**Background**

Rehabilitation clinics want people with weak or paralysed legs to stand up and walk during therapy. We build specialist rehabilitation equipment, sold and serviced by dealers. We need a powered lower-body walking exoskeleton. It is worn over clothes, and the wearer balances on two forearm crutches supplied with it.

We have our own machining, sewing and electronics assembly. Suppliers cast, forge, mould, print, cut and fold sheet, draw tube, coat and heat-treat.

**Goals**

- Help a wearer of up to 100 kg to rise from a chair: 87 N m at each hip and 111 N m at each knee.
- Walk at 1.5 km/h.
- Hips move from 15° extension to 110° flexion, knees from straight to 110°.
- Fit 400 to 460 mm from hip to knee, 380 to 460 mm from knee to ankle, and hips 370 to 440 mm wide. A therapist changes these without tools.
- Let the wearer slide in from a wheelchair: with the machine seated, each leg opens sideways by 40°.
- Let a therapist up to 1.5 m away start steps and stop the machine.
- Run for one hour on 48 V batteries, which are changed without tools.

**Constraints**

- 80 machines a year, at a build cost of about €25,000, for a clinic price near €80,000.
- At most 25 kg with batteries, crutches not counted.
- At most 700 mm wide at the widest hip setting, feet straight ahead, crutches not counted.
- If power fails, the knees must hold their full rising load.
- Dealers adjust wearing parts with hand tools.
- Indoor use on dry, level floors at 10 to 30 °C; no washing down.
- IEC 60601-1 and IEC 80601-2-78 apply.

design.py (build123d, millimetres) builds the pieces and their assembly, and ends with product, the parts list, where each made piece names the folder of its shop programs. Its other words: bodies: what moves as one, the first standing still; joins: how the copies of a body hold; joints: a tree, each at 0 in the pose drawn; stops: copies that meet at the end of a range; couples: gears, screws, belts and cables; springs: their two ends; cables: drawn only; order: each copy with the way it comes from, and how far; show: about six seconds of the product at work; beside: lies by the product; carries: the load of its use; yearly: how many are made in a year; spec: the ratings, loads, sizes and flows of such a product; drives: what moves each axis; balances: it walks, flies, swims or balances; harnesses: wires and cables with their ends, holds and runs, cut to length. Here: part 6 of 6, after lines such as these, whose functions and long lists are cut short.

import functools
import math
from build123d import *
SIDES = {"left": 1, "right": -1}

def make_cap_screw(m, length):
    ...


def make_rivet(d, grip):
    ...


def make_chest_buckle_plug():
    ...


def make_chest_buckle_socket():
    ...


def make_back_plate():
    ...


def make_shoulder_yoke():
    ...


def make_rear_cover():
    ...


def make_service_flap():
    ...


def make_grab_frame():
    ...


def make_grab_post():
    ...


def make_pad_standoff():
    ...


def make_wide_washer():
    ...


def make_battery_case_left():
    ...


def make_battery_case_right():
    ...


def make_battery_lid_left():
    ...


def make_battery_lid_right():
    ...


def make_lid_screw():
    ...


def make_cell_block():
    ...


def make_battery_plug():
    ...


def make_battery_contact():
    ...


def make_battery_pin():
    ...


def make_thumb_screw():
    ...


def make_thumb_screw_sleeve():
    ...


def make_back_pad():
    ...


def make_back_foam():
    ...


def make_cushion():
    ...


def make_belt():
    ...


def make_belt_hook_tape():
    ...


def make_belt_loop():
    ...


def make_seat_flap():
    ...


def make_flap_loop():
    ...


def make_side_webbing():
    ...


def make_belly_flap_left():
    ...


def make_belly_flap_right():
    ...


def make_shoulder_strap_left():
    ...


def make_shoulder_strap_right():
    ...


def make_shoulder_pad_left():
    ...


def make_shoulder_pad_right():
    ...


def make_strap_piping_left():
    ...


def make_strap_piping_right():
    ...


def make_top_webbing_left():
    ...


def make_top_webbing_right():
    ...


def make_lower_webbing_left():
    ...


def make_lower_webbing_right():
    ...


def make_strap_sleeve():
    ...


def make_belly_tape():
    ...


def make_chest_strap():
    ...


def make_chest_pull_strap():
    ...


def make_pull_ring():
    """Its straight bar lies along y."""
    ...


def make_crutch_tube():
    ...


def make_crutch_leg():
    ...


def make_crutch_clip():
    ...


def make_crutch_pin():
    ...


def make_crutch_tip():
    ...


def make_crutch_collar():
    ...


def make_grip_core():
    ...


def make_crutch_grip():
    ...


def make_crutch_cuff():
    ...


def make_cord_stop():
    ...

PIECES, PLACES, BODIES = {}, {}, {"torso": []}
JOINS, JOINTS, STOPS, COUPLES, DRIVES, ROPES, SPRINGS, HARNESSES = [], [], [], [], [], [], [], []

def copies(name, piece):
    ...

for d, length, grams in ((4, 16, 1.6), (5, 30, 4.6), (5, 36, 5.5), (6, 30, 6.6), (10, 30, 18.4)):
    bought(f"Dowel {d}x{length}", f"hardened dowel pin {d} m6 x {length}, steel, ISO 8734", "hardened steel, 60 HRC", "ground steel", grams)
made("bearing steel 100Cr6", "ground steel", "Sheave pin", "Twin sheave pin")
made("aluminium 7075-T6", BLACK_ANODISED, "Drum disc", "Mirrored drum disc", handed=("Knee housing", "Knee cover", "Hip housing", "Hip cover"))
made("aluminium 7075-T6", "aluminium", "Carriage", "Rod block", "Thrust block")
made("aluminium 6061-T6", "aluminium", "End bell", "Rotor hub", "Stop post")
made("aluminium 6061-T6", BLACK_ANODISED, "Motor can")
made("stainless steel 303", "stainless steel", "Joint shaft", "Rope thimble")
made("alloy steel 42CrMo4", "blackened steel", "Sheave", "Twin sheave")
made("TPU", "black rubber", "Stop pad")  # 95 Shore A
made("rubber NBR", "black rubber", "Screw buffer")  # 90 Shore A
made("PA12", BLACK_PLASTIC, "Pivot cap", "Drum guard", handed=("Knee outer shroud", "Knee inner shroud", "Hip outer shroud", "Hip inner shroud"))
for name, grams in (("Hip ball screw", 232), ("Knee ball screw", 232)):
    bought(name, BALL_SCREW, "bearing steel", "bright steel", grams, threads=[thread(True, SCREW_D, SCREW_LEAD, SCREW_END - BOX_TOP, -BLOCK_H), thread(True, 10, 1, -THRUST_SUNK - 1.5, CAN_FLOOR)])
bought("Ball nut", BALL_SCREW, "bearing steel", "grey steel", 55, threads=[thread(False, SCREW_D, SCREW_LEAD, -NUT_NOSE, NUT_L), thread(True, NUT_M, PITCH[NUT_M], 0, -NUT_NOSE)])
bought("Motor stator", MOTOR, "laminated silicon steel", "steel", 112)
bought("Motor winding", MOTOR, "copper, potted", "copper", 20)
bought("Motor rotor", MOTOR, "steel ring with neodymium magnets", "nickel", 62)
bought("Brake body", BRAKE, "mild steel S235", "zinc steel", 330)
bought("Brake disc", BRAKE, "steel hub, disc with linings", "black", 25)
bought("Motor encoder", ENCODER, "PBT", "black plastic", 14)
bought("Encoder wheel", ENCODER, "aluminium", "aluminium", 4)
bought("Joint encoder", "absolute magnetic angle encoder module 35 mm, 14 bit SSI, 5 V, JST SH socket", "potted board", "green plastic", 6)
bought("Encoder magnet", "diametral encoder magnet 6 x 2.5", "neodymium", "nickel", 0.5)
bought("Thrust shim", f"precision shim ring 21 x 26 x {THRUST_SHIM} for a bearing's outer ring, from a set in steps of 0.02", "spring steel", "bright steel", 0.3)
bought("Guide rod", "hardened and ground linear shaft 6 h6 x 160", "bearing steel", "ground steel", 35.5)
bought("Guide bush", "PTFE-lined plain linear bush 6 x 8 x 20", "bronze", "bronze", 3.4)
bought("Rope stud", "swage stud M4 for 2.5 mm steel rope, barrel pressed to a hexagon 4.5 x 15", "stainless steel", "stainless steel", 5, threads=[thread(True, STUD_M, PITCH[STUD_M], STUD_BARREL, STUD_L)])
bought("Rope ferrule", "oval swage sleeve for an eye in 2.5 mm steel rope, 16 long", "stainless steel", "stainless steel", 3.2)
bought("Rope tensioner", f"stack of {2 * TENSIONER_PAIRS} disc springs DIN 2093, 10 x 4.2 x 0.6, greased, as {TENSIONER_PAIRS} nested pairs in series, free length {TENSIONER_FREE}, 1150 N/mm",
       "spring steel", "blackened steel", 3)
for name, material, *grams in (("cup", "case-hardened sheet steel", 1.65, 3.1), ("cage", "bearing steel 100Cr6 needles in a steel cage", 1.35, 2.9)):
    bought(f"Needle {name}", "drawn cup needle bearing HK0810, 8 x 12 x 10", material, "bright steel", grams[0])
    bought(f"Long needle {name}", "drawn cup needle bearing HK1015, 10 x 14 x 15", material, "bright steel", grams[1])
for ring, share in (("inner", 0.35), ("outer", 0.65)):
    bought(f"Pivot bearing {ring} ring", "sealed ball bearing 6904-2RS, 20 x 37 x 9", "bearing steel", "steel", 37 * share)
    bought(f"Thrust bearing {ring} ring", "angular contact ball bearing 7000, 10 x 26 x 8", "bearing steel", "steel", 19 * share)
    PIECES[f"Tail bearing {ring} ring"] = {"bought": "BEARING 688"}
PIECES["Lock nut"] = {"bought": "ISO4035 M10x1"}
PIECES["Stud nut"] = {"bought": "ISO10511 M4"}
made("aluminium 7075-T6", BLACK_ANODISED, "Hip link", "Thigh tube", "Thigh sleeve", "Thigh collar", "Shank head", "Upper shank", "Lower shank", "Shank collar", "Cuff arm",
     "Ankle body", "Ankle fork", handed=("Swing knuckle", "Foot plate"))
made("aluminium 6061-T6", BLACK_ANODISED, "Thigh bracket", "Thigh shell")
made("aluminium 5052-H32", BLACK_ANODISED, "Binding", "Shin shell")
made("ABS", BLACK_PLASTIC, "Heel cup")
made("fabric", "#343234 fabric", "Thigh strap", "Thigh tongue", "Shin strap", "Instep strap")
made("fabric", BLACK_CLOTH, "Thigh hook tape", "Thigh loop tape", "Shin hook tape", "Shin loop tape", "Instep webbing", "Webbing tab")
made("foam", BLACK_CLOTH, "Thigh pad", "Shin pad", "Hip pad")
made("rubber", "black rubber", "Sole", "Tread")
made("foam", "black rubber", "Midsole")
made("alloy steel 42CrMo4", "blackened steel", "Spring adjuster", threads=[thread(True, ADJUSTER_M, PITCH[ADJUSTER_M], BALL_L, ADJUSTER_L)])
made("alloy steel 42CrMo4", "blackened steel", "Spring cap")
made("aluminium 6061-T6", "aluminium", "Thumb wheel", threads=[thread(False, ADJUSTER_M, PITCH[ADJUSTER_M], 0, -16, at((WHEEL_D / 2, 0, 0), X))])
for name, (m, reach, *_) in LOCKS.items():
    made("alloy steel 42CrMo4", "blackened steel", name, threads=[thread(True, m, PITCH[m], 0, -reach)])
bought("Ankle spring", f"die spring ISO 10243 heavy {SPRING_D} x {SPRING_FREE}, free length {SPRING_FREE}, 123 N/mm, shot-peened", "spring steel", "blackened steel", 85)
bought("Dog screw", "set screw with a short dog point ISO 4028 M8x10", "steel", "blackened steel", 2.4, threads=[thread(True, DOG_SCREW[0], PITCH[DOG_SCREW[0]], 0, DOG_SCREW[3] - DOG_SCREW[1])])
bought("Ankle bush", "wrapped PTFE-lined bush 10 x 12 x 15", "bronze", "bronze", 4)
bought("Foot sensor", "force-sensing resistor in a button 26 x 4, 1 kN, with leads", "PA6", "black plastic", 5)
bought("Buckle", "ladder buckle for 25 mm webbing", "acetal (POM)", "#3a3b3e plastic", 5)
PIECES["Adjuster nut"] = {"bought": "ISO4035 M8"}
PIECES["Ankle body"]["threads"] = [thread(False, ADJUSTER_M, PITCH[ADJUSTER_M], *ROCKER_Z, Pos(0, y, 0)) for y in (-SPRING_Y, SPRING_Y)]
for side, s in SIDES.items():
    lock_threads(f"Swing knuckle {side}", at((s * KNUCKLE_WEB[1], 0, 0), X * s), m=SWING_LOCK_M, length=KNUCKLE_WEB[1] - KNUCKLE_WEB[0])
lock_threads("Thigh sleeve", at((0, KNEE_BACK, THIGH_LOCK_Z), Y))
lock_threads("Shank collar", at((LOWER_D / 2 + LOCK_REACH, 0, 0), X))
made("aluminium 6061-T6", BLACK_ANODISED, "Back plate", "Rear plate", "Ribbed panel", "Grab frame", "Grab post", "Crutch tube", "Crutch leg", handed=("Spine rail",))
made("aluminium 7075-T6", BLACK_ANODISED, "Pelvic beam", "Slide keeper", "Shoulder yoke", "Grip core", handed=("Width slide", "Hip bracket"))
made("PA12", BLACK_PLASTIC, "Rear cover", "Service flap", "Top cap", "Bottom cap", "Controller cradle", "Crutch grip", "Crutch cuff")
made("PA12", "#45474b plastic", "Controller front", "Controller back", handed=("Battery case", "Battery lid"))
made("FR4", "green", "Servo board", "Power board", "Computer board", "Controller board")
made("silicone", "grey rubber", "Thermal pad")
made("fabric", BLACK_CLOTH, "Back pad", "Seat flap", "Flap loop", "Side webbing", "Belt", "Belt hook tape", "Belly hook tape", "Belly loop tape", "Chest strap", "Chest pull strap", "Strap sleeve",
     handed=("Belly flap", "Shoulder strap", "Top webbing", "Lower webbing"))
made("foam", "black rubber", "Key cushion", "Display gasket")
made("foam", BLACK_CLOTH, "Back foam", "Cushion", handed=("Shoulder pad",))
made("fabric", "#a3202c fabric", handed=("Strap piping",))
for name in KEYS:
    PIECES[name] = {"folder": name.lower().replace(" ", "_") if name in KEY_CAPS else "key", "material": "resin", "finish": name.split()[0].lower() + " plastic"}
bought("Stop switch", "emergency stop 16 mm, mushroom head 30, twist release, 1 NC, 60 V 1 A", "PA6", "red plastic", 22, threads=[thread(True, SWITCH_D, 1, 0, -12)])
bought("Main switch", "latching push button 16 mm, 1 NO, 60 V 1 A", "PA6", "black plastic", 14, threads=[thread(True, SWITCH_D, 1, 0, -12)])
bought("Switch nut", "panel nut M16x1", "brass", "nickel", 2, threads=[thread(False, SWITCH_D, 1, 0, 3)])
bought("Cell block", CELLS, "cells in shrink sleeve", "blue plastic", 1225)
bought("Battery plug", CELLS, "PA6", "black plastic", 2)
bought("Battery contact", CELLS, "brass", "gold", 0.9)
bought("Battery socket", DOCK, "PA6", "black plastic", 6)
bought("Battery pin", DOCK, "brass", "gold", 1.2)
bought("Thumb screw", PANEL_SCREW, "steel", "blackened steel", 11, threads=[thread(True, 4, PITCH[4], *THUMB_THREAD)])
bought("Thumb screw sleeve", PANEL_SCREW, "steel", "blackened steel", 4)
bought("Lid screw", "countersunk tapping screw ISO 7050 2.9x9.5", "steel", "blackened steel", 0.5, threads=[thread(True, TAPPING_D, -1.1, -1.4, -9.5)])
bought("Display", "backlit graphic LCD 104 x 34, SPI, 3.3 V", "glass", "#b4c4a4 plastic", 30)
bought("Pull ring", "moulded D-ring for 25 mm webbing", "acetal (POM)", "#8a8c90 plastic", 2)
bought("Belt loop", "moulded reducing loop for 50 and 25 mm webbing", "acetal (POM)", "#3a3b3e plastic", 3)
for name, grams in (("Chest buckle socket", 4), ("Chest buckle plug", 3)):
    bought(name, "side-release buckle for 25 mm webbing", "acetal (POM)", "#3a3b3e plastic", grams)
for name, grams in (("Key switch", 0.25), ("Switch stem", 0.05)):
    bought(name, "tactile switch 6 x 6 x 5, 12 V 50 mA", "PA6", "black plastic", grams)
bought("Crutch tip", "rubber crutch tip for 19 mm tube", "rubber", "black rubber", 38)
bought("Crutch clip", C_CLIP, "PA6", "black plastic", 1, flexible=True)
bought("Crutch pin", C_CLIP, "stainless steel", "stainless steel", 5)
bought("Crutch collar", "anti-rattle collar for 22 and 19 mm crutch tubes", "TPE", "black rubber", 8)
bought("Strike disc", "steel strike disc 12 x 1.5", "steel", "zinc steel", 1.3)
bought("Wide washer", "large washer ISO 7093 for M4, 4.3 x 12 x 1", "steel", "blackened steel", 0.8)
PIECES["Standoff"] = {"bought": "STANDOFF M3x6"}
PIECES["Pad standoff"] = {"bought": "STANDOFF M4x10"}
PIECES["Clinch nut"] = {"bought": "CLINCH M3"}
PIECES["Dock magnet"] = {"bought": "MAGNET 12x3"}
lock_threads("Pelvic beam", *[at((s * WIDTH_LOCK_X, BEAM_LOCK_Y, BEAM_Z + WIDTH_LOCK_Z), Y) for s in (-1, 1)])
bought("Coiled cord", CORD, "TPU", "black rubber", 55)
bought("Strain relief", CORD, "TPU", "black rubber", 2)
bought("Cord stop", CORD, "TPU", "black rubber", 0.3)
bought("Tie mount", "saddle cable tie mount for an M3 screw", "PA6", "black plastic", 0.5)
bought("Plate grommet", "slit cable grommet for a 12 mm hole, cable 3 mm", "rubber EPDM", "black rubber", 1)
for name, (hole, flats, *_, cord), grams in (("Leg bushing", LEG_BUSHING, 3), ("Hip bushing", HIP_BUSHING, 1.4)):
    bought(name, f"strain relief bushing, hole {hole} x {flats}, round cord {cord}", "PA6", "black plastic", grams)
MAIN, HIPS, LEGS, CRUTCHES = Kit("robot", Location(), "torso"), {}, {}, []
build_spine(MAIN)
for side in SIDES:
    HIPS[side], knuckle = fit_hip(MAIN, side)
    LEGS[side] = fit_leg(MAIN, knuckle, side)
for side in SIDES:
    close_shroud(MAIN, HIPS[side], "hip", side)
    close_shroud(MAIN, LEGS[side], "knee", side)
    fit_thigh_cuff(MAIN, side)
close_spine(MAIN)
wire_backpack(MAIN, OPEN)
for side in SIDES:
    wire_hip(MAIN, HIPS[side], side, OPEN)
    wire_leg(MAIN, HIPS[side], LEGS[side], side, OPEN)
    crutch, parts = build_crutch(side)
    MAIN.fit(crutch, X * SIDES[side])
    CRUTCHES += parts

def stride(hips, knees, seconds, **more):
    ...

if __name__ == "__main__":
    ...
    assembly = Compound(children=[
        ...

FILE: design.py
        *copies("Cord stop", make_cord_stop()),  # Cord stop
        *copies("Rear cover", make_rear_cover()),  # Rear cover
        *copies("Service flap", make_service_flap()),  # Service flap
        *copies("Cap screw M3x25", make_cap_screw(3, 25)),  # Cap screw M3x25
        *copies("Grab post", make_grab_post()),  # Grab post
        *copies("Grab frame", make_grab_frame()),  # Grab frame
        *copies("Cap screw M5x50", make_cap_screw(5, 50)),  # Cap screw M5x50
        *copies("Back plate", make_back_plate()),  # Back plate
        *copies("Shoulder yoke", make_shoulder_yoke()),  # Shoulder yoke
        *copies("Pad standoff", make_pad_standoff()),  # Pad standoff
        *copies("Battery lid left", make_battery_lid_left()),  # Battery lid left
        *copies("Cell block", make_cell_block()),  # Cell block
        *copies("Battery plug", make_battery_plug()),  # Battery plug
        *copies("Battery contact", make_battery_contact()),  # Battery contact
        *copies("Battery pin", make_battery_pin()),  # Battery pin
        *copies("Battery case left", make_battery_case_left()),  # Battery case left
        *copies("Lid screw", make_lid_screw()),  # Lid screw
        *copies("Thumb screw", make_thumb_screw()),  # Thumb screw
        *copies("Thumb screw sleeve", make_thumb_screw_sleeve()),  # Thumb screw sleeve
        *copies("Battery lid right", make_battery_lid_right()),  # Battery lid right
        *copies("Battery case right", make_battery_case_right()),  # Battery case right
        *copies("Back foam", make_back_foam()),  # Back foam
        *copies("Back pad", make_back_pad()),  # Back pad
        *copies("Wide washer", make_wide_washer()),  # Wide washer
        *copies("Cushion", make_cushion()),  # Cushion
        *copies("Seat flap", make_seat_flap()),  # Seat flap
        *copies("Flap loop", make_flap_loop()),  # Flap loop
        *copies("Belly flap right", make_belly_flap_right()),  # Belly flap right
        *copies("Side webbing", make_side_webbing()),  # Side webbing
        *copies("Shoulder strap right", make_shoulder_strap_right()),  # Shoulder strap right
        *copies("Shoulder pad right", make_shoulder_pad_right()),  # Shoulder pad right
        *copies("Strap piping right", make_strap_piping_right()),  # Strap piping right
        *copies("Top webbing right", make_top_webbing_right()),  # Top webbing right
        *copies("Lower webbing right", make_lower_webbing_right()),  # Lower webbing right
        *copies("Belly flap left", make_belly_flap_left()),  # Belly flap left
        *copies("Shoulder strap left", make_shoulder_strap_left()),  # Shoulder strap left
        *copies("Shoulder pad left", make_shoulder_pad_left()),  # Shoulder pad left
        *copies("Strap piping left", make_strap_piping_left()),  # Strap piping left
        *copies("Top webbing left", make_top_webbing_left()),  # Top webbing left
        *copies("Lower webbing left", make_lower_webbing_left()),  # Lower webbing left
        *copies("Belt", make_belt()),  # Belt
        *copies("Belt hook tape", make_belt_hook_tape()),  # Belt hook tape
        *copies("Belt loop", make_belt_loop()),  # Belt loop
        *copies("Pull ring", make_pull_ring()),  # Pull ring
        *copies("Chest strap", make_chest_strap()),  # Chest strap
        *copies("Chest pull strap", make_chest_pull_strap()),  # Chest pull strap
        *copies("Chest buckle plug", make_chest_buckle_plug()),  # Chest buckle plug
        *copies("Chest buckle socket", make_chest_buckle_socket()),  # Chest buckle socket
        *copies("Strap sleeve", make_strap_sleeve()),  # Strap sleeve
        *copies("Belly hook tape", make_belly_tape()),  # Belly hook tape
        *copies("Belly loop tape", make_belly_tape()),  # Belly loop tape
        *copies("Crutch tube", make_crutch_tube()),  # Crutch tube
        *copies("Grip core", make_grip_core()),  # Grip core
        *copies("Crutch grip", make_crutch_grip()),  # Crutch grip
        *copies("Rivet 4x28", make_rivet(4, 28)),  # Rivet 4x28
        *copies("Crutch cuff", make_crutch_cuff()),  # Crutch cuff
        *copies("Crutch collar", make_crutch_collar()),  # Crutch collar
        *copies("Crutch leg", make_crutch_leg()),  # Crutch leg
        *copies("Crutch tip", make_crutch_tip()),  # Crutch tip
        *copies("Crutch clip", make_crutch_clip()),  # Crutch clip
        *copies("Crutch pin", make_crutch_pin()),  # Crutch pin
    ])

product = {
    "name": "Powered lower-body walking exoskeleton",
    "yearly": 80,
    "pieces": PIECES,
    "bodies": BODIES,
    "joins": JOINS,
    "joints": JOINTS,
    "stops": STOPS,
    "couples": COUPLES,
    "drives": DRIVES,
    "springs": SPRINGS,
    # Rails: 48 V, 30 A peak from two batteries, each behind a 20 A fuse and an ideal diode (XT60, AWG14). A 200 W chopper burns what the motors give back;
    #   it has a thermal fuse, a temperature switch that drops the relay, and a sense lead to the computer.
    #   Behind relay K1 of the power board, a 12 A fuse and an XT30 lead (AWG16) for each servo board, whose DC link is 940 uF for 7 A of ripple.
    #   AUX, 48 V 1 A behind the main switch, feeds the 12 V and 5 V converters (0.6 A each) of the power board and of each servo board (bus leads, with CAN and ENABLE),
    #   and charges the bridges through 470 ohm before K1 closes.
    #   The power board's 5 V feeds the computer board, and through the coiled cord the hand controller.
    # Motors: 6 A, 17 A peak, each from J3 of its servo board (100 V transistors, MR30 plug, AWG18), through the hip or the leg harness.
    # Brakes: 48 V 0.2 A, each from J6 of its servo board, behind a 0.5 A fuse (AWG26), through the hip or the leg harness; they close in 20 ms when ENABLE goes.
    # Each motor, brake, encoder and foot has a keyed plug at its own end of the harness.
    # Absolute motor encoders on J4, joint encoders and the heel and toe sensors on J5, in screened cables of the same harnesses. The inertial sensor is on the computer board.
    # Stop: the mushroom lies in the lead of K1's coil. It, or the hand controller's yellow key, clears a latch that only the green key sets again. Without any firmware,
    #   gates on the servo boards then drop the brakes, short the motors for 0.3 s and open the bridges; K1 opens with no load, as the second cut.
    # There is no fan: the ribbed panel cools the bridges.
    "cables": ROPES,
    "harnesses": HARNESSES,
    "order": MAIN.steps,
    "balances": True,
    "carries": [{"on": [f"Foot plate {side}-1" for side in SIDES], "newtons": 981}],  # a wearer of 100 kg
    "spec": {
        "grams": 25000 + 2 * 540,  # the robot with its batteries, and two crutches
        "volts": 48,
        "run_hours": 1,
        "loads": [{"joint": "left hip", "newton_metres": 87}, {"joint": "left knee", "newton_metres": 111}],  # rising from a chair; the right leg is alike
    },
    "beside": CRUTCHES,
    "show": [
        stride((32, -4), (62, 4), 0.7), stride((26, -16), (6, 10), 0.6),  # left step
        stride((-4, 32), (4, 62), 0.8), stride((-16, 26), (10, 6), 0.6),  # right step
        stride((25, 0), (55, 0), 0.7), stride((0, 0), (0, 0), 0.6),  # feet together
        stride((90, 90), (90, 90), 1.3), stride((0, 0), (0, 0), 1.3),  # sitting down and rising
    ],
}
